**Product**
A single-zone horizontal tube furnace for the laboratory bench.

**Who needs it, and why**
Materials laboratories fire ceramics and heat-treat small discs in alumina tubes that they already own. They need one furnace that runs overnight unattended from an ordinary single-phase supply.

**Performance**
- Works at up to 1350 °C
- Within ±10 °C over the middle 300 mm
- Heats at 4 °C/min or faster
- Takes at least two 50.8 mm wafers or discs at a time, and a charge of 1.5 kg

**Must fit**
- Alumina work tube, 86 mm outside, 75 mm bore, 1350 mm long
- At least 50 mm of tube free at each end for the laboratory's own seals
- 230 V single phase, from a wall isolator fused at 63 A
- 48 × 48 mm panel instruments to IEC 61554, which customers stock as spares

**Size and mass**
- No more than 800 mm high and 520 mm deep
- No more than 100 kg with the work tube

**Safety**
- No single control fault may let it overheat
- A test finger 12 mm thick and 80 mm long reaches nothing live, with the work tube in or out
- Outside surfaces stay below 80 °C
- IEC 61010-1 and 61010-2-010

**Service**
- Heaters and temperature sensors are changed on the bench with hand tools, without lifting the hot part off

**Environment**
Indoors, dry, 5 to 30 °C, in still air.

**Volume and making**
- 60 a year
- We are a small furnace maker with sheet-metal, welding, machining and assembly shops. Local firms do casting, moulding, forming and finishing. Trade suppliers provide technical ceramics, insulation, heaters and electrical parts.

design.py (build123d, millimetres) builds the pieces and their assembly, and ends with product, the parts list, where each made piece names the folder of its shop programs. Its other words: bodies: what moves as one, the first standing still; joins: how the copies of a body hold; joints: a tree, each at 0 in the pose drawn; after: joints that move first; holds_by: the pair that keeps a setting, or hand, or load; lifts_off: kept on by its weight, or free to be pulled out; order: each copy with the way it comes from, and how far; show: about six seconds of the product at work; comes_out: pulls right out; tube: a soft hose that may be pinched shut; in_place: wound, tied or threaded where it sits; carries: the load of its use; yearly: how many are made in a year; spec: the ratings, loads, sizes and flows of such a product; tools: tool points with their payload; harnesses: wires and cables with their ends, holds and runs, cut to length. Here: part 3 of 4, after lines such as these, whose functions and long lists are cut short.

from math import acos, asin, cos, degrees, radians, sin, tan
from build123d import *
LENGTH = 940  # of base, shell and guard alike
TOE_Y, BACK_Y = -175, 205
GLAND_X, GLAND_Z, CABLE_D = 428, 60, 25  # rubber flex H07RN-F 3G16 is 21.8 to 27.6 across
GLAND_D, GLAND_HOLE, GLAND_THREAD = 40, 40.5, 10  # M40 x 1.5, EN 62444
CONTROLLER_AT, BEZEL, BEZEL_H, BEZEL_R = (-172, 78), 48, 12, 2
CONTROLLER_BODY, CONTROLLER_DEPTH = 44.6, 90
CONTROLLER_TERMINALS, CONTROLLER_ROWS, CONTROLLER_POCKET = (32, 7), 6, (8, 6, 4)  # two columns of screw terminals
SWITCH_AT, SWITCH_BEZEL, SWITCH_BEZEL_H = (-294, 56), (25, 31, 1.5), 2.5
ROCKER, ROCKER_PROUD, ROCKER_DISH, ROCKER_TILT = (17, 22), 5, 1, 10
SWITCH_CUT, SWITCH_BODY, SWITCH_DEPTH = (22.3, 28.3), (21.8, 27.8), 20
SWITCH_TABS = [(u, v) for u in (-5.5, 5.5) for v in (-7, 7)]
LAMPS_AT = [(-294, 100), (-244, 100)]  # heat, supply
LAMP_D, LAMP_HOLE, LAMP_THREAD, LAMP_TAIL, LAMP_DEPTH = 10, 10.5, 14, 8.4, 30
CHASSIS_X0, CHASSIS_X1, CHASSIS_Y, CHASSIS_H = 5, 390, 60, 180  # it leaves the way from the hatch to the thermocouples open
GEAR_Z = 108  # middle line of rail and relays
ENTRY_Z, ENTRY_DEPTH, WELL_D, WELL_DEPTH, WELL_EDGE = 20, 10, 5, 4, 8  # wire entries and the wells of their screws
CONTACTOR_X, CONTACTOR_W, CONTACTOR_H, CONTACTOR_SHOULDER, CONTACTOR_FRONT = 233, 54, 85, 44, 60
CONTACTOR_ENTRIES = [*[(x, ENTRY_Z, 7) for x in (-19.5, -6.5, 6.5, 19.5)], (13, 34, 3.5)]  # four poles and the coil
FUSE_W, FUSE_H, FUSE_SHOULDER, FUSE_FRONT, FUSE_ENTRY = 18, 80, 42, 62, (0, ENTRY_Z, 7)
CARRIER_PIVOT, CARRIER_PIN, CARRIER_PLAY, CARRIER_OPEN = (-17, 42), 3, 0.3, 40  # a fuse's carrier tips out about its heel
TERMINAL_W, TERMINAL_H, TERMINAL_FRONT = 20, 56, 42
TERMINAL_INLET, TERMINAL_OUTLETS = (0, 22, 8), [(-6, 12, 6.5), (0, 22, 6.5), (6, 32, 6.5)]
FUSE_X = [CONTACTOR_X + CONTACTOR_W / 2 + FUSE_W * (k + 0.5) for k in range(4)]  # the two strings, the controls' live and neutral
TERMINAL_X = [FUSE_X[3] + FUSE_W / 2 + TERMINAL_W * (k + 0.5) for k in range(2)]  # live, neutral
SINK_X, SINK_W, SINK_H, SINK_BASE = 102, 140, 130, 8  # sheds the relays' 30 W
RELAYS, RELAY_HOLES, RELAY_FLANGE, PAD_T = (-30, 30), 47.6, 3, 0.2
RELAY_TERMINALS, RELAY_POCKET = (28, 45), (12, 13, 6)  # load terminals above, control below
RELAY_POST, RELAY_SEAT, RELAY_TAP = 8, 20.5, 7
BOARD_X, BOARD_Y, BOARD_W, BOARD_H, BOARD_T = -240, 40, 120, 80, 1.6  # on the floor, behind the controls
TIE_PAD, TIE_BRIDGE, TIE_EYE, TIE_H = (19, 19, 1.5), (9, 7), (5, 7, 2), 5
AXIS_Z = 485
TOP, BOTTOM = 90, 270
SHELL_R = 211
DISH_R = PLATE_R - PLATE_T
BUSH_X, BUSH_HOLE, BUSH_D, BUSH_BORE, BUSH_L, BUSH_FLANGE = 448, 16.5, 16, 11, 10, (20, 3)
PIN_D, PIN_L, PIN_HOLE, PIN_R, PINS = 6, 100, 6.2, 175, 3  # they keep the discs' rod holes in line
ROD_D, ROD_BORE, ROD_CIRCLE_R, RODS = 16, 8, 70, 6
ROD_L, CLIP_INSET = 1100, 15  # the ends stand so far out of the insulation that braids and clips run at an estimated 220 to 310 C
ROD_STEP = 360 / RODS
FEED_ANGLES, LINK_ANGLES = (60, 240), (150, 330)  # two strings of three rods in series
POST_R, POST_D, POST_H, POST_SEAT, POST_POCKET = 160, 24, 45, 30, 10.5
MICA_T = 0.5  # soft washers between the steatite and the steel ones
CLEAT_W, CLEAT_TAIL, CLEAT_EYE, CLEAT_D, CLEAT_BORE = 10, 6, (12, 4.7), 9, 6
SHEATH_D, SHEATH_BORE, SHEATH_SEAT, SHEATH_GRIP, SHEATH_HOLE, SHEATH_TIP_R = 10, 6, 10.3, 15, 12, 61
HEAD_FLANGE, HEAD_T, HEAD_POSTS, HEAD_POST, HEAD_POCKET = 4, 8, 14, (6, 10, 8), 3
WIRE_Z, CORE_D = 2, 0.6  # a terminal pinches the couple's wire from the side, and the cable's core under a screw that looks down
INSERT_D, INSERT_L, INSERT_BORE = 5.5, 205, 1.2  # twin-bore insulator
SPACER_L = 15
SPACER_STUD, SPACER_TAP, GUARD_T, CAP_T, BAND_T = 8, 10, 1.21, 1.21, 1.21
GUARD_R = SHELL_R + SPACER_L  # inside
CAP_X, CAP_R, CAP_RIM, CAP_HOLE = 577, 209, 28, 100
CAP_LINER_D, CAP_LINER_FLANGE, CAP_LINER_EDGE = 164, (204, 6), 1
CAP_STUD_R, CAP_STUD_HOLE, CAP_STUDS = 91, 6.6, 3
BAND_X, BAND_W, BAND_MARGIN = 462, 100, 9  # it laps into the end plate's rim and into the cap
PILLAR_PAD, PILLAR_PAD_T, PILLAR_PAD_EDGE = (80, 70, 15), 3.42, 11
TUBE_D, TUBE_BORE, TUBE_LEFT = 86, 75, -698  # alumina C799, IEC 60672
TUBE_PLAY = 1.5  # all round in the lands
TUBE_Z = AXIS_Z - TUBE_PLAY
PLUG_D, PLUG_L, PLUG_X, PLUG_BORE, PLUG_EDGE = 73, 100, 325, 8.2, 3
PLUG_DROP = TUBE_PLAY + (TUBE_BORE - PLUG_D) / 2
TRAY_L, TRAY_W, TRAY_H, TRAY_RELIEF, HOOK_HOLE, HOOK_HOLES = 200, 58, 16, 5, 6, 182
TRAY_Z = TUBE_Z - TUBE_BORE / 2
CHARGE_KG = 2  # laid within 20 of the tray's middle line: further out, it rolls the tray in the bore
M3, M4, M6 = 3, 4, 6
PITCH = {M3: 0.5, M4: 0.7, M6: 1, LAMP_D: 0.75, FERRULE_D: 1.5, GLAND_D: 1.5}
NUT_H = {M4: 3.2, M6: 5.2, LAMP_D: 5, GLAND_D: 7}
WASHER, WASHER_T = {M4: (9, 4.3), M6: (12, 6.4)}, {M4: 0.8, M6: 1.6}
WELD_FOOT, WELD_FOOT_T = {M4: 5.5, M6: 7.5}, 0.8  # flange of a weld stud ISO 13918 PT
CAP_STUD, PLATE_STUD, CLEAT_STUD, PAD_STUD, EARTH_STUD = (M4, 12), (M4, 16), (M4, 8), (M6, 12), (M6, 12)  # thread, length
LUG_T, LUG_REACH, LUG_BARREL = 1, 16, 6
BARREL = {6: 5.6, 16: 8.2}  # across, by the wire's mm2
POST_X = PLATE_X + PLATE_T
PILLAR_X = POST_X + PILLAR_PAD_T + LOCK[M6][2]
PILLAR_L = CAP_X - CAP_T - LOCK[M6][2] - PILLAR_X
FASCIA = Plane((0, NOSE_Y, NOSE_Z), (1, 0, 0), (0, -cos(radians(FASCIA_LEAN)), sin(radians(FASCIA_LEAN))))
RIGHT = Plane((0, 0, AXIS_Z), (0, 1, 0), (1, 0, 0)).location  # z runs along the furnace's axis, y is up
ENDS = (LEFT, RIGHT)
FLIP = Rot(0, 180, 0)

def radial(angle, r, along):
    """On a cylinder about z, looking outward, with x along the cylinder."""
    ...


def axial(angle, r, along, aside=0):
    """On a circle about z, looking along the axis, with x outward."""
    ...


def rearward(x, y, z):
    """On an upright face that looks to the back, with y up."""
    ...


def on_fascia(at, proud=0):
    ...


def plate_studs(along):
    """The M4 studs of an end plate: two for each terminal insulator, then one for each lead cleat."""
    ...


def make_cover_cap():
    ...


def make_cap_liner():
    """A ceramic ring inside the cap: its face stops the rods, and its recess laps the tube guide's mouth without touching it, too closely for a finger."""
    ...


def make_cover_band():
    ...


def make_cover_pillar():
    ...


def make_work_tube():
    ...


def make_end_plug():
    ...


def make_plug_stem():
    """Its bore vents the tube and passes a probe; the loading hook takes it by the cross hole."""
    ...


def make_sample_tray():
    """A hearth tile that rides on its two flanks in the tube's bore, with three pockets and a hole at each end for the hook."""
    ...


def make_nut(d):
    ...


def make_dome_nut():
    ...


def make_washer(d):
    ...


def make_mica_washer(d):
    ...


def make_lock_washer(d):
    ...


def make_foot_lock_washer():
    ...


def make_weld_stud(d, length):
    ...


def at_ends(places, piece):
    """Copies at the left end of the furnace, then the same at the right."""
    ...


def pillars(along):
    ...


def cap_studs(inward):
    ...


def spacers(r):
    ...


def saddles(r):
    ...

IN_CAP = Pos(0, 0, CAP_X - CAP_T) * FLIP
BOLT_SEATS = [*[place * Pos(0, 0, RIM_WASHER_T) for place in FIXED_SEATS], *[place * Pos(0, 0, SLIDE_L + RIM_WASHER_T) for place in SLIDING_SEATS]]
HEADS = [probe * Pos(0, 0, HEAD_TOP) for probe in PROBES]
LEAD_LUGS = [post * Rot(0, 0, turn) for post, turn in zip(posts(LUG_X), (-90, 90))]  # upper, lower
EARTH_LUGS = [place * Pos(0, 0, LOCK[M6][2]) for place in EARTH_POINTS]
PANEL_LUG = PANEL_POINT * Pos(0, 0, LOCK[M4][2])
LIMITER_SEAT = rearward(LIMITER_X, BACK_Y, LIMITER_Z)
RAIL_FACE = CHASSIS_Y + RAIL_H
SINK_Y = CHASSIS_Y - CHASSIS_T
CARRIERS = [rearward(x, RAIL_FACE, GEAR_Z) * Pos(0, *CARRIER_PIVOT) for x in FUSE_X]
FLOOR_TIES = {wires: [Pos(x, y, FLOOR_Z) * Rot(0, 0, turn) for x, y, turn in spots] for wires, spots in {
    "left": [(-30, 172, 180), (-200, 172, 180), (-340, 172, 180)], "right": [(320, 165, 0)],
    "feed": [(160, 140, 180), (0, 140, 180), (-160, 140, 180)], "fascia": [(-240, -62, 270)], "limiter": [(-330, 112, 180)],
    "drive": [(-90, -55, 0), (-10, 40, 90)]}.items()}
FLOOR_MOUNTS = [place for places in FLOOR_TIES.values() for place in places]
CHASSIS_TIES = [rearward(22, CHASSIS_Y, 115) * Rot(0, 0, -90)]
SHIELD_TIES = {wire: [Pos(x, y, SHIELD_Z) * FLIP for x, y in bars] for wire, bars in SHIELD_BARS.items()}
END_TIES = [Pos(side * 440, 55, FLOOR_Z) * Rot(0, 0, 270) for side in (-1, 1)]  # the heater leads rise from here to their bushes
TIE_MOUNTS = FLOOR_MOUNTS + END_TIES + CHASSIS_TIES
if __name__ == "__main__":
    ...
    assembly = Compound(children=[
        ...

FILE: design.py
        *at_ends(pillars(PILLAR_X), make_cover_pillar()),  # Cover pillar
        *at_ends(pillars(POST_X + PILLAR_PAD_T), make_foot_lock_washer()),  # Pad washer
        *at_ends(pillars(PILLAR_X + PILLAR_L), make_lock_washer(M6)),  # Pillar washer
        *at_ends([Pos(0, 0, CAP_X) * FLIP], make_cover_cap()),  # Cover cap
        *at_ends(cap_studs(0), make_weld_stud(*CAP_STUD)),  # Cap stud
        *at_ends([IN_CAP], make_cap_liner()),  # Cap liner
        *at_ends(cap_studs(CAP_LINER_FLANGE[1]), make_mica_washer(M4)),  # Liner mica washer
        *at_ends(cap_studs(CAP_LINER_FLANGE[1] + MICA_T), make_washer(M4)),  # Liner washer
        *at_ends(cap_studs(CAP_LINER_FLANGE[1] + MICA_T + WASHER_T[M4]), make_nut(M4)),  # Liner nut
        *at_ends([Pos(0, 0, BAND_X)], make_cover_band()),  # Cover band
        *at_ends(pillars(CAP_X), make_washer(M6)),  # Cover washer
        *at_ends(pillars(CAP_X + WASHER_T[M6]), make_dome_nut()),  # Cover nut

        RIGHT * Pos(0, -TUBE_PLAY, TUBE_LEFT) * make_work_tube(),  # Work tube-1
        *at_ends([Pos(0, -PLUG_DROP, PLUG_X)], make_end_plug()),  # End plug
        *at_ends([Pos(0, -PLUG_DROP, PLUG_X)], make_plug_stem()),  # Plug stem
        Pos(0, 0, TRAY_Z) * make_sample_tray(),  # Sample tray-1
    ])

# ---------------------------------------------------------------- product
BLUE, WHITE, STAINLESS = "#17496b paint", "#e9ede4 paint", "stainless steel"
FIBRE, ALUMINA, STEATITE, CORDIERITE, MICA = "#f1eee4 ceramic", "#f6f6ec ceramic", "#e6dfc8 ceramic", "#d9c7a0 ceramic", "#b8ad94 ceramic"
CONTROLLER = "PID programmer 48 x 48, 230 V 5 W, type R input, 12 V 40 mA logic output with power limit, alarm relay 2 A"
LIMITER = "over-temperature limiter (thermal cut-out, manual reset) 48 x 48, 230 V 5 W, type R input, relay 2 A"
ELEMENT = "silicon carbide heating element, one piece, 16 x 1100, hot zone 600, aluminised ends, 3.5 ohms, in sets matched to 5%"
COUPLE = "thermocouple insert type R, 0.5 wire in twin-bore alumina 5.5 x 205, with terminal block form B"
SWITCH = "rocker switch, double pole, green, 250 V 16 A"
RELAY = "solid-state relay 280 V 50 A, zero crossing, input 3-32 V DC"
DISCONNECTOR = "rail fuse disconnector 10 x 38 with fuse 32 A gR"
CONTROL_FUSE = "rail fuse disconnector 10 x 38 with ceramic fuse 2 A gG, breaking 100 kA"
SPRING_WASHER = "conical spring washer DIN 6796 6, stainless"
UP, DOWN, FRONT, BACK, TO_LEFT, TO_RIGHT = [0, 0, 1], [0, 0, -1], [0, -1, 0], [0, 1, 0], [-1, 0, 0], [1, 0, 0]
OUTWARD, INWARD, SIDES = (TO_LEFT, TO_RIGHT), (TO_RIGHT, TO_LEFT), ("left", "right")
COVER_OFF, PLUG_OUT, TRAY_OUT, TUBE_OUT, PROBE_OUT = 240, 500, 810, 1230, 175
NUT_OFF = (COVER_OFF + 20) * 360


def made(folder, material, finish, **more):
    return {"folder": folder, "material": material, "finish": finish, **more}


def unit(name, material, finish, grams, **more):
    return {"bought": name, "material": material, "finish": finish, "grams": grams, **more}


def standard(name, *pieces, **more):
    return {piece: {"bought": name, **more} for piece in pieces}


def thread(male, d, pitch, start, end):
    return {"male": male, "d": d, "pitch": pitch, "from": list(start), "to": list(end)}


def weld_stud(d, length, grams, grade="A2-50", material="stainless steel 304", finish=STAINLESS):
    return unit(f"weld stud ISO 13918 PT M{d} x {length}, {grade}", material, finish, grams,
                threads=[thread(True, d, PITCH[d], (0, 0, WELD_FOOT_T), (0, 0, length))])


def copies(piece, count, end=0):
    """The names of count copies; end = 1 gives the next as many, those at the right-hand end."""
    return [f"{piece}-{end * count + k + 1}" for k in range(count)]


def one(piece, end=0):
    return f"{piece}-{end + 1}"


def put(names, way=None, travel=30):
    names = [names] if isinstance(names, str) else names
    return {"put": names, "from": list(way), "travel": travel} if way else {"put": names}


def group(name, *steps):
    return {"group": name, "steps": list(steps)}


def joined(names, other, how):
    return [[name, other, how] for name in names]


def facing(place):
    return list(Plane(place).z_dir)


def cold_end(k, end):
    """The cold end of the k-th rod at that end of the furnace."""
    return copies("Cold end", RODS, end)[k if end else (RODS // 2 - k) % RODS]


def fuse(k, part):
    """The holder, carrier or link of the k-th fuse on the rail."""
    return one(f"Fuse {part}", k) if k < 2 else one(f"Control fuse {part}", k - 2)


def liner_fixings(end):
    return [copies(piece, CAP_STUDS, end) for piece in ("Liner mica washer", "Liner washer", "Liner nut")]


def braid_at(k, end):
    """The braid under the k-th clip of an end."""
    if k * ROD_STEP in FEED_ANGLES:
        return copies("Feed braid", 2, end)[FEED_ANGLES.index(k * ROD_STEP)]
    return copies("Link braid", 2, end)[abs(k * ROD_STEP - LINK_ANGLES[0]) > ROD_STEP]


def end_joins(end):
    return [
        *joined(["Base front-1", "Base rear-1", "Floor-1"], one("Base end", end), "weld"),  # TIG, ground flush
        *[[plate, wall, "weld"] for plate in copies("Foot plate", 2, end) for wall in ("Floor-1", one("Base end", end))],  # TIG fillets
        [one("Cradle", end), one("Base end", end), "weld"],  # spot welds
        [one("Handle", end), one("Base end", end), "weld"],  # TIG, all round
        *joined(copies("Saddle nut", 2, end) + copies("Ledge nut", 2, end), one("Cradle", end), "press"),
        *joined(copies("Plate stud", 4, end) + copies("Cleat stud", 2, end), one("End plate", end), "weld"),  # capacitor-discharge welds, by a template
        *[[stud, pad, "weld"] for stud, pad in zip(copies("Pillar stud", 2, end), copies("Pillar pad", 2, end))],  # likewise, once the pads are on
        *joined(copies("Pillar pad", 2, end), one("End plate", end), "weld"),  # TIG fillets on three sides, clamped flat
        *joined(copies("Anchor pin", PINS, end), one("End plate", end), "weld"),  # stud welds
        [one("Cover band", end), one("Cover cap", end), "weld"],  # spot welds in the lap
        *joined(copies("Cap stud", CAP_STUDS, end), one("Cover cap", end), "weld"),  # capacitor-discharge welds, which leave the face unmarked
        *[[clip, braid_at(k, end), "clamp"] for k, clip in enumerate(copies("Rod clip", RODS, end))],
        *[[braid_at(k, end), tip, "clamp"] for k, tip in enumerate(copies("Cold end", RODS, end))],
        *joined([*copies("Rod sleeve", RODS, end), one("Tube guide", end)], copies("Backing disc", 2, end)[0], "glue"),  # refractory cement, good to 1260 C
        *joined([one("Chamber disc", end), *copies("Liner dowel", 2, end), one("Port wad", end)], "Liner-1", "glue"),  # alumina fibre cement, good to 1700 C
        [one("Bush retainer", end), one("Lead bush", end), "clamp"],
        [one("Plug stem", end), one("End plug", end), "glue"],  # alumina cement, good to 1650 C
    ]


def base_end_steps(end):
    return [group(f"{SIDES[end]} base end", put(one("Cradle", end)),
                  *[put(nut, facing(ENDS[end] * place), 10) for nut, place in zip(copies("Saddle nut", 2, end), saddles(SHELL_R))],
                  put(copies("Ledge nut", 2, end), DOWN), put(one("Base end", end), OUTWARD[end]),
                  put(one("Handle", end), OUTWARD[end])),
            put(f"@{SIDES[end]} base end", OUTWARD[end], 90)]


def end_plate_steps(end):
    steps = [group(f"{SIDES[end]} end plate", put(one("End plate", end)), put(copies("Pillar pad", 2, end), OUTWARD[end], 60),
                   put(copies("Plate stud", 4, end) + copies("Cleat stud", 2, end) + copies("Pillar stud", 2, end), OUTWARD[end], 60),
                   put(copies("Anchor pin", PINS, end), INWARD[end])),
             put(f"@{SIDES[end]} end plate", OUTWARD[end], PIN_L + 60)]
    for spacer, nut, place in zip(copies("Guard spacer", 7, end), copies("Spacer nut", 7, end), spacers(SHELL_R)):
        steps += [put(spacer, facing(ENDS[end] * place)), put(nut, facing(ENDS[end] * place * FLIP), 12)]
    return [*steps, put(one("Lead bush", end), UP, 15), put(one("Bush retainer", end), DOWN)]


def terminal_steps(end):
    out, steps = OUTWARD[end], []
    for k in (2 * end, 2 * end + 1):
        steps += [group(f"terminal post {k + 1}", put(one("Terminal insulator", k)), put(one("Terminal bolt", k), INWARD[end], 80),
                        *[put(one(piece, k), out) for piece in ("Post mica washer", "Post washer", "Post nut")]),
                  put(f"@terminal post {k + 1}", out, 60)]
    return [*steps, put([*copies("Rod sleeve", RODS, end), one("Tube guide", end)], out, 160), put(copies("Insulator mica washer", 4, end), out, 60),
            put(copies("Insulator washer", 4, end) + copies("Lead cleat", 2, end), out, 60), put(copies("Cleat washer", 2, end), out, 60),
            put(copies("Insulator nut", 4, end) + copies("Cleat nut", 2, end), out, 60),
            *[put(copies(piece, 2, end), out, 60) for piece in ("Pad washer", "Cover pillar", "Pillar washer")]]


def bond_steps(k):
    """Washer, lug and nut of an earth stud in the floor go in by the hatch."""
    return [{"put": [name], "path": [[0, 0, 60], [0, 200, 0]]} for name in (one("Earth washer", k), one("Bond lug", k - 1), one("Earth nut", k))]


def probe_steps(k):
    insert = [*[one(piece, k) for piece in ("Thermocouple", "Twin-bore insulator", "Couple wire")], *copies("Head terminal", 2, k)]
    return [group(f"probe {k + 1}", put(one("Sheath ferrule", k)), put(one("Thermocouple sheath", k), UP), put(insert, DOWN, INSERT_L),
                  put(copies("Pinch screw", 2, k), FRONT), put(copies("Head screw", 2, k) + copies("Core screw", 2, k), DOWN)),
            {"first": f"pierce the three blankets and the port's wad with a tube cutter of {SHEATH_HOLE}, in a guide bush screwed into the boss",
             **put(f"@probe {k + 1}", DOWN, PROBE_OUT)}]


def braid_steps(end):
    layers = [copies("Braid washer", 2, end), copies("Link braid", 2, end) + copies("Feed braid", 2, end),
              copies("Rod clip", RODS, end), *[copies(piece, 2, end) for piece in ("Lead lug", "Terminal washer", "Conical washer", "Terminal nut")]]
    return [put(layer, OUTWARD[end], 40) for layer in layers]

def cover_steps(end):
    return [group(f"{SIDES[end]} cover", put(one("Cover cap", end)), put(copies("Cap stud", CAP_STUDS, end), INWARD[end]),
                  put(one("Cover band", end), INWARD[end]),
                  *[put(layer, INWARD[end], 140) for layer in (one("Cap liner", end), *liner_fixings(end))]),
            put(f"@{SIDES[end]} cover", OUTWARD[end], 140), *[put(copies(piece, 2, end), OUTWARD[end]) for piece in ("Cover washer", "Cover nut")]]


def plug_steps(end):
    return [group(f"{SIDES[end]} plug", put(one("End plug", end)), put(one("Plug stem", end), OUTWARD[end], PLUG_L + 10)),
            put(f"@{SIDES[end]} plug", OUTWARD[end], PLUG_OUT)]


def nut_joints(end):
    return [f"{SIDES[end]} nut {k}" for k in (1, 2)]


def end_joints(end):
    """Two dome nuts free a cover, which draws off over the tube; the plug is pulled by its stem."""
    side, out = SIDES[end], OUTWARD[end]
    return [
        {"name": f"{side} cover", "type": "slide", "on": "frame", "moves": f"{side} cover", "at": [out[0] * CAP_X, 0, AXIS_Z], "axis": out,
         "range": [0, COVER_OFF], "comes_out": True, "after": {nut: NUT_OFF for nut in nut_joints(end)}},
        *[{"name": nut, "type": "screw", "on": "frame", "moves": nut, "at": list((ENDS[end] * place).position), "axis": out,
           "pitch": 1, "range": [0, NUT_OFF], "comes_out": True} for nut, place in zip(nut_joints(end), pillars(CAP_X))],
        {"name": f"{side} plug", "type": "slide", "on": "tube", "moves": f"{side} plug", "at": [out[0] * PLUG_X, 0, AXIS_Z - PLUG_DROP], "axis": out,
         "range": [0, PLUG_OUT], "comes_out": True},
    ]


def tie_mounts(places):
    return [one("Tie mount", TIE_MOUNTS.index(place)) for place in places]


# ---------------------------------------------------------------- wiring
STRING_AMPS = 27  # at worst: the relays full on, and the rods a fifth under their rated resistance
POWER_Y = RAIL_FACE + ENTRY_Z
LIVE, NEUTRAL = "6 mm2 brown silicone", "6 mm2 blue silicone"  # good for 54 A
HOT_LEAD = "6 mm2 white mica-glass"  # furnace wire: nickel-clad copper in mica tape and glass braid, good to 450 C


def point(place, x=0, y=0, z=0):
    return list((place * Pos(x, y, z)).position)


def wire_end(copy, by, spot, out, **more):
    return {"on": copy, "by": by, "at": list(spot), "out": list(out), **more}


def rail_entry(copy, x, height, side, entry):
    """A wire entry at the top (side 1) or the bottom (side -1) of a unit on the rail."""
    return wire_end(copy, "ferrule", point(rearward(x, RAIL_FACE, GEAR_Z), entry[0], side * height / 2, entry[1]), [0, 0, side])


def contactor_end(k, side):
    return rail_entry("Contactor-1", CONTACTOR_X, CONTACTOR_H, side, CONTACTOR_ENTRIES[k])


def fuse_end(k, side):
    return rail_entry(fuse(k, "holder"), FUSE_X[k], FUSE_H, side, FUSE_ENTRY)


def supply_end(k, outlet=None):
    side, entry = (-1, TERMINAL_INLET) if outlet is None else (1, TERMINAL_OUTLETS[outlet])
    return rail_entry(one("Supply terminal", k), TERMINAL_X[k], TERMINAL_H, side, entry)


def relay_end(k, across, side):
    spot = [SINK_X + RELAYS[k] + across * RELAY_TERMINALS[0] / 2, SINK_Y + PAD_T + RELAY_SEAT, GEAR_Z + side * RELAY_TERMINALS[1] / 2]
    return wire_end(one("Solid-state relay", k), "ring M4", spot, [0, 0, side], row=BACK)


def panel_end(copy, by, seat, depth, pins):
    spots = {name: point(seat, *pin, -depth) for name, pin in pins.items()}
    return wire_end(copy, by, [sum(v) / len(pins) for v in zip(*spots.values())], facing(seat * FLIP), pins=spots, row=TO_RIGHT)


def instrument_end(k, column, **rows):
    """Terminals of the controller (k = 0) or of the limiter."""
    copy, seat = [("Controller-1", on_fascia(CONTROLLER_AT)), ("Limiter-1", LIMITER_SEAT)][k]
    pins = {name: (column * CONTROLLER_TERMINALS[0] / 2, (row - (CONTROLLER_ROWS - 1) / 2) * CONTROLLER_TERMINALS[1])
            for name, row in rows.items()}
    return panel_end(copy, "ferrule", seat, CONTROLLER_DEPTH - CONTROLLER_POCKET[2], pins)


def board_end(ref):
    return {"board": "Filter board-1", "ref": ref}


def lug_end(copy, lug, place, d=M6, mm2=6, **more):
    return wire_end(copy, f"ring M{d}", point(place, LUG_REACH, 0, BARREL[mm2] / 2), Plane(place).x_dir, drawn=lug, row=facing(place), **more)


def bond_end(k):
    return lug_end(one("Earth stud", k), one("Bond lug", k - 1), EARTH_LUGS[k])


def tie(place, bundle):
    copy, high = (tie_mounts([place])[0], TIE_H) if place in TIE_MOUNTS else ("Heat shield-1", 0.5)
    return {"tie": copy, "at": point(place, z=high + bundle / 2), "along": list(Plane(place).x_dir)}


def ties(places, bundle):
    return {f"tie {k + 1}": tie(place, bundle) for k, place in enumerate(places)}


def lead(name, first, last, way, size, amps=STRING_AMPS, after="Chassis screw-4", **more):
    """A single wire; way: its free length and the points where the fitter leads it."""
    return {"name": name, "after": after, "ends": {"a": first, "b": last}, "runs": [{"via": ["a", *way, "b"], **more}],
            "wires": [[name, "a.1", "b.1", size, amps]]}


def heater_leads(end, sources, holds, runs):
    """Two leads are tied down in the open base, and their tails drawn up through the bush as the body is lowered.
    One goes to the lower post, one round by the cleats to the upper post."""
    frame, cleats = ENDS[end], plate_studs(POST_X)[4:]
    ends = {name: lug_end(bolt, lug, frame * place, after="Terminal nut-4", fitted_in_place=True)
            for name, bolt, lug, place in zip(("upper", "lower"), copies("Terminal bolt", 2, end), copies("Lead lug", 2, end), LEAD_LUGS)}
    holds = {**holds, "fork": {"at": point(frame * radial(BOTTOM, DISH_R - 12, BUSH_X)), "along": UP},
             **{f"cleat {k + 1}": {"by": cleat, "at": point(frame * cleats[k], CLEAT_EYE[0], 0, CLEAT_EYE[1]),
                                   "along": list(Plane(frame * cleats[k]).y_dir), "after": "Cleat nut-4"}
                for k, cleat in enumerate(copies("Lead cleat", 2, end))}}
    hot = [["fork", 105, "lower"], ["fork", 165, "cleat 2", 180, point(frame * axial(350, POST_R, POST_X + 15)), "cleat 1", 130, "upper"]]
    runs = [*runs, *[{"via": way, "cover": "white braid"} for way in hot]]  # glass-fibre sleeving
    front, rear = ("lower", "upper") if end else ("upper", "lower")
    return {"name": f"{SIDES[end].title()} heater leads", "after": "Chassis screw-4", "ends": {**ends, **sources}, "holds": holds, "runs": runs,
            "wires": [[f"front string {SIDES[end]}", "front.1", f"{front}.1", HOT_LEAD, STRING_AMPS],
                      [f"rear string {SIDES[end]}", "rear.1", f"{rear}.1", HOT_LEAD, STRING_AMPS]]}


def couple_cable(name, k, bars, out, way):
    """It is tied to the shield while the base is open, and screwed to its thermocouple through the hatch."""
    head = wire_end(one("Thermocouple", k), "screw", point(HEADS[k], 0, -out[1] * HEAD_POST[1] / 2, HEAD_POST[2] + CORE_D / 2), out,
                    row=TO_RIGHT, pitch=HEAD_POSTS, after="Cradle bolt-4")
    return {"name": name, "after": "Shield screw-4", "ends": {"input": instrument_end(k, 1, TP=5, TM=4), "head": head},
            "holds": ties(SHIELD_TIES[bars], 4), "runs": [["head", *way, "input"]],
            "cables": [{"kind": "2x0.25 screened compensating cable", "d": 4, "from": "input", "to": "head",
                        "cores": [[f"TC{k + 1}+", "TP", "1", "orange", 0], [f"TC{k + 1}-", "TM", "2", "white", 0]]}]}


def control_wires(*wires):
    return [[net, first, last, f"0.75 mm2 {colour}", 0.1] for net, first, last, colour in wires]


MAINS = [("L", "brown", 2 * STRING_AMPS), ("N", "blue", 2 * STRING_AMPS), ("PE", "green-yellow", 0)]
LAMP_LEADS = {"1": (-2, 0), "2": (2, 0)}

# Supply: 230 V from a wall isolator fused at 63 A, by H07RN-F 3G16 through the gland; 34 A rms, 44 A while the relays conduct, 54 A at worst.
# Heaters: two strings of 10.5 ohms, 3 kW each: live terminal, 32 A fuse, contactor, relay, left leads, rods, right leads, contactor, neutral.
# The controller's power limit of 60% gives the rated 6 kW, and is raised as the rods age. No wire, fuse or contact depends on it:
# all carry 27 A a string without end, which is full output into rods that are a fifth under their rated resistance.
# Control: 230 V, 0.1 A from two 2 A rail fuses through the filter board and the switch to controller, limiter, supply lamp and contactor coil.
# Ahead of all fuses the live links are short, of 6 mm2 and sleeved; a 2 A fuse lets some 20 A2s through, and the board's tracks bear 150.
# Protection: the contactor's coil lies in series with the controller's alarm relay and with the relay of the limiter. That has a thermocouple
# of its own in the chamber, drops out at 1530 C, on a broken couple or a fault of its own, and stays out until it is reset.
# Earth: the supply's core has a stud of its own in the floor; shell, chassis and back panel are each bonded to another. The shell's bond is PTFE.
# Each cover is earthed by its two pillars, with a toothed washer at both their ends, and the guard by bare seats on its spacers.
# Covers and back panel need a tool and are opened with the wall isolator off. They have no interlock yet: before release, each cover must gain
# a switch in the coil's circuit, as a backstop. Nothing is driven, so there is no stop button.
# With the work tube out, a cap's hole opens only into its ceramic guide: the chamber begins 272 further in, and a test finger is 80 long.
# Signals: each thermocouple to its instrument by screened compensating cable, type RCB in silicone;
# 12 V, 33 mA from the controller to both relays' inputs and, by twin ferrules, the heat lamp.
harnesses = [
    {"name": "Supply cable", "after": "Chassis screw-4",
     "ends": {"wall": {"by": "open", "at": [GLAND_X, BACK_Y + 90, GLAND_Z], "out": FRONT},
              "strip": {"by": "strip", "at": [GLAND_X, BACK_Y - 25, GLAND_Z], "along": FRONT},
              "L": supply_end(0), "N": supply_end(1), "PE": lug_end("Earth stud-1", "Supply earth lug-1", EARTH_LUGS[0], mm2=16)},
     "holds": {"gland": {"by": "Cable gland-1", "at": [GLAND_X, BACK_Y + 13, GLAND_Z], "along": FRONT}},
     "runs": [["wall", 77, "gland", 38, "strip"], {"via": ["strip", 160, [350, 125, 45], "L"], "cover": "brown sleeve"},
              {"via": ["strip", 140, [385, 110, 45], "N"], "cover": "blue sleeve"}, ["strip", 185, [435, 130, 100], "PE"]],
     "cables": [{"kind": "3x16 rubber cable", "d": CABLE_D, "from": "wall", "to": "strip",
                 "cores": [[net, str(k + 1), str(k + 1), colour, amps] for k, (net, colour, amps) in enumerate(MAINS)]}],
     "wires": [[net, f"strip.{k + 1}", f"{net}.1", f"16 mm2 {colour}", amps] for k, (net, colour, amps) in enumerate(MAINS)]},
    lead("Live 1", supply_end(0, 1), fuse_end(0, 1), [125, [305, POWER_Y, 188]], LIVE, cover="brown sleeve"),
    lead("Live 2", supply_end(0, 0), fuse_end(1, 1), [95, [318, POWER_Y - 12, 176]], LIVE, cover="brown sleeve"),
    lead("Control live", supply_end(0, 2), fuse_end(2, 1), [80, [320, POWER_Y + 14, 174]], LIVE, 0.1, cover="brown sleeve"),
    lead("Control neutral", supply_end(1, 2), fuse_end(3, 1), [100, [342, POWER_Y + 14, 184]], NEUTRAL, 0.1),
    lead("Fused 1", fuse_end(0, -1), contactor_end(2, -1), [75, [248, POWER_Y - 5, 38]], LIVE),
    lead("Fused 2", fuse_end(1, -1), contactor_end(3, -1), [120, [250, POWER_Y - 10, 26]], LIVE),
    lead("Switched 1", contactor_end(2, 1), relay_end(0, 1, 1), [205, [200, POWER_Y - 4, 194], [112, POWER_Y - 12, 188]], LIVE),
    lead("Switched 2", contactor_end(3, 1), relay_end(1, 1, 1), [110, [180, POWER_Y - 8, 180]], LIVE),
    lead("Neutral 1", supply_end(1, 1), contactor_end(0, 1), [175, [305, POWER_Y + 4, 200]], NEUTRAL),
    lead("Neutral 2", supply_end(1, 0), contactor_end(1, 1), [190, [303, POWER_Y - 12, 200]], NEUTRAL),
    heater_leads(0, {"front": relay_end(0, -1, 1), "rear": relay_end(1, -1, 1)},
                 {"pair": {"at": [22, CHASSIS_Y + 10, 145], "along": DOWN}, **ties([*CHASSIS_TIES, *FLOOR_TIES["left"], END_TIES[0]], 9)},
                 [["front", 70, [42, CHASSIS_Y + 18, 168], "pair"], ["rear", 150, [70, CHASSIS_Y + 35, 185], "pair"],
                  ["pair", 31, "tie 1", 180, [22, 130, 45], "tie 2", 175, "tie 3", 145, "tie 4", 172, "tie 5", 290, [-BUSH_X, 0, 255], "fork"]]),
    heater_leads(1, {"front": contactor_end(0, -1), "rear": contactor_end(1, -1)},
                 {"pair": {"at": [290, 165, 24], "along": TO_RIGHT}, **ties([*FLOOR_TIES["right"], END_TIES[1]], 9)},
                 [["front", 110, [258, 125, 30], "pair"], ["rear", 125, [244, 125, 28], "pair"],
                  ["pair", 31, "tie 1", 184, "tie 2", 290, [BUSH_X, 0, 255], "fork"]]),
    lead("PE bond", bond_end(1), bond_end(5), [295, [-330, 10, 55], [-312, 0, 190], [-310, 0, 240]], "6 mm2 green-yellow PTFE", 0, "Earth nut-2"),
    lead("PE chassis", bond_end(2), bond_end(4), [65], "6 mm2 green-yellow", 0),
    lead("PE panel", bond_end(3), lug_end("Panel earth stud-1", "Panel lug-1", PANEL_LUG, M4),
         [280, [-235, 135, 60], [-280, 150, 140]], "6 mm2 green-yellow", 0),
    {"name": "Board feed", "after": "Chassis screw-4",
     "ends": {"board": board_end("J1"), "L": fuse_end(2, -1), "N": fuse_end(3, -1), "A1": contactor_end(4, 1), "A2": contactor_end(4, -1)},
     "holds": {"first": {"at": [275, 125, 50], "along": TO_LEFT}, "second": {"at": [185, 140, 22], "along": TO_LEFT}, **ties(FLOOR_TIES["feed"], 6)},
     "runs": [{"via": ["L", 60, "first"], "cover": "brown sleeve"}, {"via": ["N", 82, "first"], "cover": "blue sleeve"},
              ["first", 100, "second"], ["A2", 75, "second"], ["A1", 205, [220, 125, 170], [220, 142, 100], "second"],
              ["second", 26, "tie 1", 165, "tie 2", 165, "tie 3", 95, "board"]],
     "wires": control_wires(("L_FUSED", "L.1", "board.1", "brown"), ("N_FUSED", "N.1", "board.2", "blue"),
                            ("N_SW", "A2.1", "board.3", "blue"), ("COIL", "A1.1", "board.4", "red"))},
    {"name": "Fascia loom", "after": "Chassis screw-4",
     "ends": {**{ref: board_end(ref) for ref in ("J2", "J3", "J4")},
              "switch": panel_end("Switch body-1", "spade 6.3", on_fascia(SWITCH_AT), SWITCH_DEPTH + 2, {str(k + 1): tab for k, tab in enumerate(SWITCH_TABS)}),
              "controller": instrument_end(0, -1, N=0, L=1, AA=2, AB=3),
              "green": panel_end("Supply lamp-1", "lead", on_fascia(LAMPS_AT[1]), LAMP_DEPTH, LAMP_LEADS)},
     "holds": {"gather": {"at": [BOARD_X, -40, 23], "along": FRONT}, **ties(FLOOR_TIES["fascia"], 10), "spread": {"at": [-250, -85, 90], "along": UP}},
     "runs": [["J2", 55, "gather"], ["J3", 55, "gather"], ["J4", 40, "gather"],
              {"via": ["gather", 22, "tie 1", 85, "spread"], "cover": "spiral"},
              ["spread", 100, "switch"], ["spread", 90, "controller"], ["spread", 120, "green"]],
     "wires": control_wires(("L_FILTERED", "J2.4", "switch.1", "brown"), ("N_FILTERED", "J2.3", "switch.3", "blue"),
                            ("L_SW", "J2.1", "switch.2", "red"), ("N_SW", "J2.2", "switch.4", "blue"),
                            ("L_SW", "J3.3", "controller.L", "red"), ("N_SW", "J3.4", "controller.N", "blue"),
                            ("L_SW", "J3.2", "controller.AA", "red"), ("ALARM", "J3.1", "controller.AB", "red"),
                            ("L_SW", "J4.1", "green.1", "red"), ("N_SW", "J4.2", "green.2", "blue"))},
    {"name": "Limiter loom", "after": "Chassis screw-4",
     "ends": {"board": board_end("J5"), "limiter": instrument_end(1, -1, N=0, L=1, AA=2, AB=3)},
     "holds": ties(FLOOR_TIES["limiter"], 6),
     "runs": [["board", 80, "tie 1", 165, [-390, 75, 60], "limiter"]],
     "wires": control_wires(("COIL", "board.1", "limiter.AB", "red"), ("N_SW", "board.2", "limiter.N", "blue"),
                            ("L_SW", "board.3", "limiter.L", "red"), ("ALARM", "board.4", "limiter.AA", "red"))},
    {"name": "Relay drive", "after": "Chassis screw-4",
     "ends": {"controller": instrument_end(0, 1, P=1, M=0), "amber": panel_end("Heat lamp-1", "lead", on_fascia(LAMPS_AT[0]), LAMP_DEPTH, LAMP_LEADS),
              **{f"{pole} {k + 1}": relay_end(k, across, -1) for k in (0, 1) for pole, across in (("plus", -1), ("minus", 1))}},
     "holds": {**ties(FLOOR_TIES["drive"], 5), "spread": {"at": [SINK_X, 95, 35], "along": UP}},
     "runs": [{"via": ["controller", 155, "tie 1", 145, "tie 2", 155, [30, 95, 20], "spread"], "cover": "twisted"},
              {"via": ["controller", 230, [-200, -55, 150], [-280, -90, 170], "amber"], "cover": "sleeve"},
              ["spread", 70, "plus 1"], ["spread", 48, "minus 1"], ["spread", 48, "plus 2"], ["spread", 70, "minus 2"]],
     "wires": [["DRIVE+", "controller.P", "plus 1.1", "0.5 mm2 violet", 0.03], ["DRIVE-", "controller.M", "minus 1.1", "0.5 mm2 grey", 0.03],
               ["DRIVE+", "plus 1.1", "plus 2.1", "0.5 mm2 violet", 0.02], ["DRIVE-", "minus 1.1", "minus 2.1", "0.5 mm2 grey", 0.02],
               ["DRIVE+", "controller.P", "amber.1", "0.5 mm2 violet", 0.01], ["DRIVE-", "controller.M", "amber.2", "0.5 mm2 grey", 0.01]]},
    couple_cable("Thermocouple cable", 0, "control", FRONT, [85, "tie 1", 120]),
    couple_cable("Limiter's thermocouple cable", 1, "limit", BACK, [120, "tie 1", 185, "tie 2", 135]),
]

product = {
    "name": "Single-zone horizontal tube furnace",
    "yearly": 60,
    "pieces": {
        "Base front": made("base_front", "steel DC01", BLUE),
        "Base rear": made("base_rear", "steel DC01", BLUE),
        "Base end": made("base_end", "steel DC01", BLUE),
        "Floor": made("floor", "steel DC01", BLUE),
        "Foot plate": made("foot_plate", "mild steel S235", BLUE),
        "Cradle": made("cradle", "mild steel S235", BLUE),
        "Handle": made("handle", "mild steel S235", BLUE),
        "Back panel": made("back_panel", "steel DC01", BLUE),
        "Heat shield": made("heat_shield", "aluminium 5052-H32", "aluminium"),
        "Fascia": made("fascia", "polyester film", "#7e9296 plastic"),
        "Chassis": made("chassis", "galvanised steel DX51D", "zinc steel"),
        "Heat sink": made("heat_sink", "aluminium 6063-T6", "aluminium"),
        "Filter board": made("filter_board", "FR4", "green plastic"),
        "Shell": made("shell", "stainless steel 304", STAINLESS),
        "End plate": made("end_plate", "stainless steel 304", STAINLESS),
        "Slide bush": made("slide_bush", "brass C360", "brass"),
        "Thermocouple boss": made("thermocouple_boss", "stainless steel 304", STAINLESS),
        "Sheath ferrule": made("sheath_ferrule", "stainless steel 303", STAINLESS),
        "Thermocouple sheath": made("thermocouple_sheath", "ceramic Al2O3", ALUMINA),
        "Earth pad": made("earth_pad", "stainless steel 304", STAINLESS),
        "Backing disc": made("backing_disc", "ceramic fibre board", FIBRE),  # aluminosilicate of the 1400 C grade
        "Chamber disc": made("chamber_disc", "ceramic fibre board", FIBRE),  # like liner and plugs, alumina fibre of the 1700 C grade
        "Liner": made("liner", "ceramic fibre board", FIBRE),
        "Liner dowel": made("liner_dowel", "ceramic Al2O3", ALUMINA),
        "Tube guide": made("tube_guide", "ceramic C410", CORDIERITE),  # the cordierite-mullite of kiln furniture, good to 1300 C
        "Rod sleeve": made("rod_sleeve", "ceramic C410", CORDIERITE),
        "Rod clip": made("rod_clip", "stainless steel 17-4PH", STAINLESS, flexible=True),
        "Terminal insulator": made("terminal_insulator", "ceramic steatite", STEATITE),
        "Lead bush": made("lead_bush", "ceramic steatite", STEATITE),
        "Guard": made("guard", "steel DC01", WHITE),
        "Cover cap": made("cover_cap", "steel DC01", BLUE),
        "Cap liner": made("cap_liner", "ceramic C410", CORDIERITE),
        "Cover band": made("cover_band", "steel DC01", BLUE),
        "Pillar pad": made("pillar_pad", "stainless steel 304", STAINLESS),
        "Cover pillar": made("cover_pillar", "stainless steel 303", STAINLESS),
        "End plug": made("end_plug", "ceramic fibre board", FIBRE),
        "Plug stem": made("plug_stem", "ceramic Al2O3", ALUMINA),
        "Sample tray": made("sample_tray", "ceramic Al2O3", ALUMINA),

        "Work tube": unit("alumina work tube C799, 86 x 75 x 1350", "ceramic Al2O3", ALUMINA, 7100),
        "Heating rod": unit(ELEMENT, "ceramic SiC", "#3b3e40 ceramic", 235),  # 3.3 ohms, 1 kW, 3.1 W/cm2; recrystallised, good to 1600 C
        "Cold end": unit(ELEMENT, "ceramic SiC", "#6c7073 ceramic", 110),  # 0.1 ohm; infiltrated with silicon
        "Inner blanket": unit("needled ceramic fibre blanket 1400 C, 128 kg/m3, 25 x 630 x 955", "ceramic fibre felt", FIBRE, 1930),
        "Middle blanket": unit("needled ceramic fibre blanket 1260 C, 128 kg/m3, 25 x 630 x 1100", "ceramic fibre felt", FIBRE, 2220),
        "Outer blanket": unit("needled ceramic fibre blanket 1260 C, 96 kg/m3, 25 x 630 x 1245", "ceramic fibre felt", FIBRE, 1880),
        "Packing blanket": unit("needled ceramic fibre blanket 1260 C, 96 kg/m3, 6 x 420 x 420", "ceramic fibre felt", FIBRE, 75),
        "Port wad": unit("alumina fibre wool 1600 C, 130 kg/m3, wad 22 x 40", "ceramic fibre felt", FIBRE, 1.4),
        "Thermocouple": unit(COUPLE, "ceramic steatite", STEATITE, 28),
        "Twin-bore insulator": unit(COUPLE, "ceramic Al2O3", ALUMINA, 15),
        "Couple wire": {"bought": COUPLE, "material": "platinum", "finish": "chrome"},  # one leg has 13% of rhodium
        "Head terminal": unit(COUPLE, "brass C360", "brass", 3.5,
                              threads=[thread(False, M3, PITCH[M3], (0, HEAD_POST[1] / 2, WIRE_Z), (0, 0, WIRE_Z)),
                                       thread(False, M3, PITCH[M3], (0, 0, HEAD_POST[2]), (0, 0, HEAD_POST[2] / 2))]),
        "Link braid": unit("aluminium element braid 20 x 3, 50 A, two clip loops", "aluminium 1350", "aluminium", 16),
        "Feed braid": unit("aluminium element braid 20 x 3, 50 A, clip loop and eye", "aluminium 1350", "aluminium", 13),
        "Anchor pin": unit("insulation weld pin 6 x 100, heat-resisting steel", "stainless steel 310", STAINLESS, 22),
        "Cap stud": weld_stud(*CAP_STUD, 1.2, "4.8", "cold-heading steel C10C", "copper"),
        "Plate stud": weld_stud(*PLATE_STUD, 1.5),
        "Cleat stud": weld_stud(*CLEAT_STUD, 0.8),
        "Pillar stud": weld_stud(*PAD_STUD, 2.5),
        "Earth stud": weld_stud(*EARTH_STUD, 2.5),
        "Lead cleat": unit("P-clip 6, stainless, glass-cloth lined", "stainless steel 304", STAINLESS, 3),
        "Bush retainer": unit("push-on retaining clip for 16 round, stainless", "stainless spring steel 301", STAINLESS, 1),
        "Guard spacer": unit("hexagon spacer M4 x 15, male and female, stainless", "stainless steel 303", STAINLESS, 5, threads=[
            thread(True, M4, PITCH[M4], (0, 0, 0), (0, 0, -SPACER_STUD)),
            thread(False, M4, PITCH[M4], (0, 0, SPACER_L), (0, 0, SPACER_L - SPACER_TAP))]),
        "Foot": unit("screw-on polyurethane foot 15 x 10, 90 Shore A, with steel washer", "rubber PU", "black rubber", 3),  # bears 2.7 MPa
        "Controller": unit(CONTROLLER, "PC V0", "#7b8c8e plastic", 220),
        "Controller face": unit(CONTROLLER, "PC V0", "#2e3d3e plastic", 4),
        "Controller display": unit(CONTROLLER, "PC V0", "#55564a plastic", 1),
        "Controller key": unit(CONTROLLER, "PC V0", "#9fb0ac plastic", 0.1),
        "Controller mode key": unit(CONTROLLER, "PC V0", "#9fb0ac plastic", 0.1),
        "Limiter": unit(LIMITER, "PC V0", "#7b8c8e plastic", 200),
        "Limiter face": unit(LIMITER, "PC V0", "#2e3d3e plastic", 4),
        "Limiter display": unit(LIMITER, "PC V0", "#55564a plastic", 1),
        "Limiter key": unit(LIMITER, "PC V0", "#9fb0ac plastic", 0.1),
        "Controller clip": unit("panel retaining clip for a 48 x 48 instrument", "PC V0", "black plastic", 8),
        "Switch body": unit(SWITCH, "PA6 V0", "black plastic", 12),
        "Switch rocker": unit(SWITCH, "PC V0", "#0cb07c plastic", 3),
        "Heat lamp": unit("LED indicator lamp, amber, 12 V 0.1 W, with resistor and leads", "PC V0", "#e8861a plastic", 5,
                          threads=[thread(True, LAMP_D, PITCH[LAMP_D], (0, 0, 0), (0, 0, -LAMP_THREAD))]),
        "Supply lamp": unit("neon indicator lamp, green, 230 V 0.3 W, with leads", "PC V0", "#0a7a58 plastic", 5,
                            threads=[thread(True, LAMP_D, PITCH[LAMP_D], (0, 0, 0), (0, 0, -LAMP_THREAD))]),
        "Solid-state relay": unit(RELAY, "PBT-GF30 V0", "black plastic", 63),
        "Relay base": unit(RELAY, "aluminium 6061-T6", "aluminium", 21),
        "Relay terminal screw": unit(RELAY, "cold-heading steel C10C", "nickel", 1.5),
        "Terminal cover": unit("clip-on terminal cover, clear, 45 x 58", "PC V0", "clear", 5),
        "Thermal pad": unit("graphite thermal pad 45 x 58", "graphite", "dark grey plastic", 1),
        "Contactor": unit("modular contactor, four poles 40 A, coil 230 V", "PA6 V0", "light grey plastic", 380),
        "Fuse holder": unit(DISCONNECTOR, "PA6 V0", "white plastic", 50),
        "Fuse carrier": unit(DISCONNECTOR, "PA6 V0", "grey plastic", 7),
        "Fuse link": unit(DISCONNECTOR, "ceramic steatite", STEATITE, 8),
        "Control fuse holder": unit(CONTROL_FUSE, "PA6 V0", "white plastic", 50),
        "Control fuse carrier": unit(CONTROL_FUSE, "PA6 V0", "grey plastic", 7),
        "Control fuse link": unit(CONTROL_FUSE, "ceramic steatite", STEATITE, 8),
        "Supply terminal": unit("rail distribution terminal 76 A, 16 mm2 in, 3 x 6 mm2 out", "PA6 V0", "grey plastic", 55),
        "Rail stop": unit("rail end clip, 8 wide", "PA6 V0", "grey plastic", 8),
        "Rail": unit("DIN rail 35 x 7.5 x 190", "galvanised steel DX51D", "zinc steel", 67),
        "Cable gland": unit("cable gland M40 x 1.5, 19 to 28", "PA6", "black plastic", 55,
                            threads=[thread(True, GLAND_D, PITCH[GLAND_D], (0, 0, 0), (0, 0, -GLAND_THREAD))]),
        "Gland nut": unit("gland lock nut M40 x 1.5", "PA6", "black plastic", 8,
                          threads=[thread(False, GLAND_D, PITCH[GLAND_D], (0, 0, 0), (0, 0, NUT_H[GLAND_D]))]),
        "Earth washer": unit("toothed lock washer DIN 6798 J 8.4", "stainless spring steel 301", STAINLESS, 0.8),
        "Pad washer": unit("toothed lock washer DIN 6798 J 8.4", "stainless spring steel 301", STAINLESS, 0.8),
        "Pillar washer": unit("toothed lock washer DIN 6798 J 6.4", "stainless spring steel 301", STAINLESS, 0.4),
        "Panel earth washer": unit("toothed lock washer DIN 6798 A 4.3", "stainless spring steel 301", STAINLESS, 0.2),
        "Insulator mica washer": unit("mica washer 9 x 4.3 x 0.5", "mica sheet", MICA, 0.05),
        "Liner mica washer": unit("mica washer 9 x 4.3 x 0.5", "mica sheet", MICA, 0.05),
        "Post mica washer": unit("mica washer 12 x 6.4 x 0.5", "mica sheet", MICA, 0.09),
        "Conical washer": unit(SPRING_WASHER, "stainless spring steel 301", STAINLESS, 1.4),
        "Cradle washer": unit(SPRING_WASHER, "stainless spring steel 301", STAINLESS, 1.4),
        "Cleat washer": unit("thick washer DIN 7349 4.3, stainless", "stainless steel 304", STAINLESS, 1.2),
        "Rim washer": unit("extra large washer ISO 7094 6, stainless", "stainless steel 304", STAINLESS, 5.5),
        "Lead lug": unit("ring terminal DIN 46234 6-6, nickel-plated", "copper", "nickel", 1.7),  # bare, good to 340 C
        "Bond lug": unit("ring terminal DIN 46234 6-6, nickel-plated", "copper", "nickel", 1.7),
        "Panel lug": unit("ring terminal DIN 46234 4-6, nickel-plated", "copper", "nickel", 1.4),
        "Supply earth lug": unit("ring terminal DIN 46234 6-16, nickel-plated", "copper", "nickel", 3.8),
        "Tie mount": unit("self-adhesive cable tie mount 19 x 19", "PA6", "white plastic", 1),

        **standard("CLINCH M4", "Ledge nut", "Chassis nut", "Hatch nut", "Rail nut"),
        **standard("CLINCH M6", "Saddle nut"),
        **standard("STANDOFF M3x10", "Board standoff"),
        **standard("STUD M4x8", "Panel earth stud"),
        **standard("ISO7045 M3x4", "Core screw", finish=STAINLESS),
        **standard("ISO7045 M3x6", "Board screw"),
        **standard("ISO7045 M4x12", "Head screw", finish=STAINLESS),
        **standard("ISO7045 M4x6", "Panel screw", "Chassis screw", "Rail screw"),
        **standard("ISO7045 M4x8", "Shield screw"),
        **standard("ISO7045 M4x10", "Sink screw", "Relay screw"),
        **standard("ISO7045 M4x12", "Foot screw"),
        **standard("ISO7045 M4x8", "Guard screw", finish=STAINLESS),
        **standard("ISO7380 M6x16", "Cradle bolt", finish=STAINLESS),
        **standard("ISO4026 M3x5", "Pinch screw", finish=STAINLESS),
        **standard("ISO4017 M6x40", "Terminal bolt", finish=STAINLESS),
        **standard("ISO4032 M4", "Insulator nut", "Liner nut", "Cleat nut", "Spacer nut", "Panel earth nut", finish=STAINLESS),
        **standard("ISO4032 M6", "Earth nut", "Post nut", "Terminal nut", finish=STAINLESS),
        **standard("ISO4035 M10x0.75", "Lamp nut"),
        **standard("DIN1587 M6", "Cover nut", finish="blackened steel"),
        **standard("ISO7089 M4", "Insulator washer", "Liner washer", finish=STAINLESS),
        **standard("ISO7089 M6", "Post washer", "Braid washer", "Terminal washer", "Cover washer", finish=STAINLESS),
    },
    "bodies": {
        "frame": ["Base front-1"],
        "rocker": ["Switch rocker-1"],
        **{f"fuse {k + 1}": [fuse(k, "carrier"), fuse(k, "link")] for k in range(len(FUSE_X))},
        "tube": ["Work tube-1"],
        "tray": ["Sample tray-1"],
        **{f"{SIDES[end]} plug": [one("End plug", end), one("Plug stem", end)] for end in (0, 1)},
        **{f"{SIDES[end]} cover": [one("Cover cap", end), one("Cover band", end), one("Cap liner", end), *copies("Cover washer", 2, end),
                                   *sum(liner_fixings(end), copies("Cap stud", CAP_STUDS, end))] for end in (0, 1)},
        **{body: [nut] for body, nut in zip(nut_joints(0) + nut_joints(1), copies("Cover nut", 4))},
    },
    "joins": [
        *end_joins(0), *end_joins(1),
        *joined(["Base front-1", "Base rear-1"], "Floor-1", "weld"),  # spot welds through the flanges
        *joined([*copies("Thermocouple boss", 2), "Earth pad-1"], "Shell-1", "weld"),  # TIG
        *[[one("Thermocouple sheath", k), one("Sheath ferrule", k), "glue"] for k in (0, 1)],  # alumina cement, set in a jig
        *[[part, one("Thermocouple", k), "glue"]
          for k in (0, 1) for part in (one("Twin-bore insulator", k), *copies("Head terminal", 2, k))],  # cemented into the block
        *joined(copies("Chassis nut", 4) + copies("Board standoff", 4), "Floor-1", "press"),
        # Capacitor-discharge welds on bare metal: the chassis's zinc is ground off under its stud
        *joined(copies("Earth stud", 4), "Floor-1", "weld"), ["Earth stud-5", "Chassis-1", "weld"], ["Earth stud-6", "Earth pad-1", "weld"],
        ["Panel earth stud-1", "Back panel-1", "press"],
        *joined(copies("Hatch nut", 8), "Base rear-1", "press"),
        *joined(copies("Rail nut", 2), "Chassis-1", "press"),
        *[[one("Terminal cover", k), one("Solid-state relay", k), "snap"] for k in (0, 1)],
        *joined(["Contactor-1", *copies("Fuse holder", 2), *copies("Control fuse holder", 2), *copies("Supply terminal", 2), *copies("Rail stop", 2)],
                "Rail-1", "snap"),
        *joined(tie_mounts(FLOOR_MOUNTS + END_TIES), "Floor-1", "glue"), *joined(tie_mounts(CHASSIS_TIES), "Chassis-1", "glue"),
        ["Fascia-1", "Base front-1", "glue"],
        ["Switch body-1", "Base front-1", "snap"],
        ["Controller clip-1", "Controller-1", "clamp"], ["Controller clip-2", "Limiter-1", "clamp"],  # they ratchet along the cases
    ],
    "joints": [
        {"name": "switch", "type": "hinge", "on": "frame", "moves": "rocker", "at": list(on_fascia(SWITCH_AT).position), "axis": TO_RIGHT,
         "range": [0, 2 * ROCKER_TILT], "holds_by": ["Switch body-1", "Switch rocker-1"]},
        *[{"name": f"fuse {k + 1}", "type": "hinge", "on": "frame", "moves": f"fuse {k + 1}", "at": list(place.position), "axis": TO_LEFT,
           "range": [0, CARRIER_OPEN], "holds_by": [fuse(k, "holder"), fuse(k, "carrier")]} for k, place in enumerate(CARRIERS)],
        # Tube, plugs and tray lie loose: they also turn, and slide the other way
        {"name": "tube", "type": "slide", "on": "frame", "moves": "tube", "at": [0, 0, TUBE_Z], "axis": TO_LEFT, "range": [0, TUBE_OUT], "comes_out": True},
        *end_joints(0), *end_joints(1),
        {"name": "tray", "type": "slide", "on": "tube", "moves": "tray", "at": [0, 0, TRAY_Z], "axis": TO_LEFT, "range": [0, TRAY_OUT],
         "comes_out": True, "lifts_off": True, "after": {"left plug": PLUG_OUT}},
    ],
    "harnesses": harnesses,
    "tools": [{"on": "Sample tray-1", "at": [0, 0, TRAY_Z + TRAY_H], "payload_kg": CHARGE_KG}],
    "carries": [{"on": ["Sample tray-1"], "newtons": 10 * CHARGE_KG}],
    "order": [
        # The base is welded, then coated
        put("Floor-1"), put(copies("Foot plate", 4) + copies("Earth stud", 4), UP), put(copies("Chassis nut", 4) + copies("Board standoff", 4), DOWN),
        put("Base front-1", FRONT, 120),
        group("back wall", put("Base rear-1"), put(copies("Hatch nut", 8), FRONT)), put("@back wall", BACK, 120),
        *base_end_steps(0), *base_end_steps(1),
        put(copies("Foot", 4), DOWN), put(copies("Foot screw", 4), DOWN),
        # Controls and power chassis; each ring terminal is crimped on its wire before it goes on its stud
        put("Fascia-1", FASCIA.z_dir),
        put(["Controller-1", "Controller face-1", "Controller display-1", *copies("Controller key", 4), *copies("Controller mode key", 2)], FASCIA.z_dir, 110),
        put("Controller clip-1", -FASCIA.z_dir, 95),
        put(["Switch body-1", "Switch rocker-1"], FASCIA.z_dir, 50),
        put(["Heat lamp-1", "Supply lamp-1"], FASCIA.z_dir, 50), put(copies("Lamp nut", 2), -FASCIA.z_dir, 40),
        put(["Limiter-1", "Limiter face-1", "Limiter display-1", *copies("Limiter key", 4)], BACK, 110),
        {"put": ["Controller clip-2"], "path": [[0, -100, 0], [200, 0, 0], [0, 140, 0]]},
        put("Cable gland-1", BACK), {"put": ["Gland nut-1"], "path": [[0, -60, 0], [-250, 0, 40], [0, 120, 0]]},
        *[{"put": [mount], "path": [[0, 0, 60], [0, 320, 0]]} for mount in tie_mounts(FLOOR_MOUNTS)],
        *[{"put": [mount], "path": [[0, 0, 100], [200 * way[0], 0, 0], [0, 0, 220]]} for mount, way in zip(tie_mounts(END_TIES), INWARD)],
        put("Filter board-1", UP, 300), put(copies("Board screw", 4), UP),
        *[{"put": [name], "path": [[0, 0, 60], [-100, 0, 0], [0, 180, 0]]} for name in ("Earth washer-1", "Supply earth lug-1", "Earth nut-1")],
        *bond_steps(2), *bond_steps(3),

        group("power chassis", put("Chassis-1"), put(copies("Rail nut", 2), FRONT),
              *[put(name, BACK) for name in ("Earth stud-5", "Earth washer-5", "Bond lug-4", "Earth nut-5")],
              put("Heat sink-1", FRONT, 60), put(copies("Sink screw", 4) + copies("Thermal pad", 2), BACK),
              *[put([one("Solid-state relay", k), one("Relay base", k), *copies("Relay terminal screw", 4, k)], BACK) for k in (0, 1)],
              put(copies("Relay screw", 4), BACK, 40),
              put(["Rail-1", *tie_mounts(CHASSIS_TIES)], BACK), put(copies("Rail screw", 2), BACK),
              *[put([fuse(k, part) for part in ("holder", "carrier", "link")], BACK) for k in range(len(FUSE_X))],
              *[put(name, BACK) for name in ["Contactor-1", *copies("Supply terminal", 2), *copies("Rail stop", 2)]]),
        {"put": ["@power chassis"], "path": [[0, 0, 10], [0, -55, 0], [0, 0, 300]]},
        put(copies("Chassis screw", 4), UP),
        put("Heat shield-1", UP, 100), put(copies("Shield screw", 4), UP),
        # The body is packed from its left end, standing on the right end plate
        group("body", put("Shell-1"), put(copies("Thermocouple boss", 2), DOWN),
              put("Earth pad-1", DOWN), put("Earth stud-6", DOWN),
              *end_plate_steps(1),
              *[put(disc, TO_LEFT, LENGTH) for disc in ("Backing disc-3", "Packing blanket-2", "Backing disc-4")],
              group("wrapped liner", put("Liner-1"), put(copies("Port wad", 2), DOWN, 50),
                    *[put(names, OUTWARD[end]) for end in (0, 1) for names in (copies("Liner dowel", 2, end), one("Chamber disc", end))],
                    *[{"put": [f"{layer} blanket-1"], "in_place": "wound"} for layer in ("Inner", "Middle", "Outer")]),
              put("@wrapped liner", TO_LEFT, LENGTH),
              *[put(disc, TO_LEFT, 200) for disc in ("Backing disc-2", "Packing blanket-1", "Backing disc-1")],
              *end_plate_steps(0),
              *probe_steps(0), *probe_steps(1),
              *[put(name, DOWN) for name in ("Earth washer-6", "Bond lug-5", "Earth nut-6")]),
        put("@body", UP, 120),
        *[put(name, facing(place)) for name, place in zip(copies("Rim washer", 2) + copies("Slide bush", 2), BOLT_SEATS)],
        *[put(name, facing(ENDS[end] * place * FLIP))
          for piece in ("Cradle washer", "Cradle bolt") for end in (0, 1) for name, place in zip(copies(piece, 2, end), saddles(DISH_R))],
        *bond_steps(1), *terminal_steps(0), *terminal_steps(1),
        # Guard, rods and covers
        put("Guard-1", TO_LEFT, LENGTH + 140),
        *[put(screw, facing(ENDS[end] * place)) for end in (0, 1) for screw, place in zip(copies("Guard screw", 7, end), spacers(GUARD_R))],
        *[put([one("Heating rod", k), cold_end(k, 0), cold_end(k, 1)], TO_LEFT, ROD_L + 30) for k in range(RODS)],
        *braid_steps(0), *braid_steps(1),
        *cover_steps(0), *cover_steps(1),
        put(copies("Terminal cover", 2), BACK, 150),
        group("back panel", put("Back panel-1"), put("Panel earth stud-1", BACK),
              *[put(name, FRONT) for name in ("Panel earth washer-1", "Panel lug-1", "Panel earth nut-1")]),
        put("@back panel", BACK), put(copies("Panel screw", 8), BACK),
        # Tube, load and plugs
        put("Work tube-1", TO_LEFT, TUBE_OUT), put("Sample tray-1", TO_LEFT, TRAY_OUT),
        *plug_steps(0), *plug_steps(1),
    ],
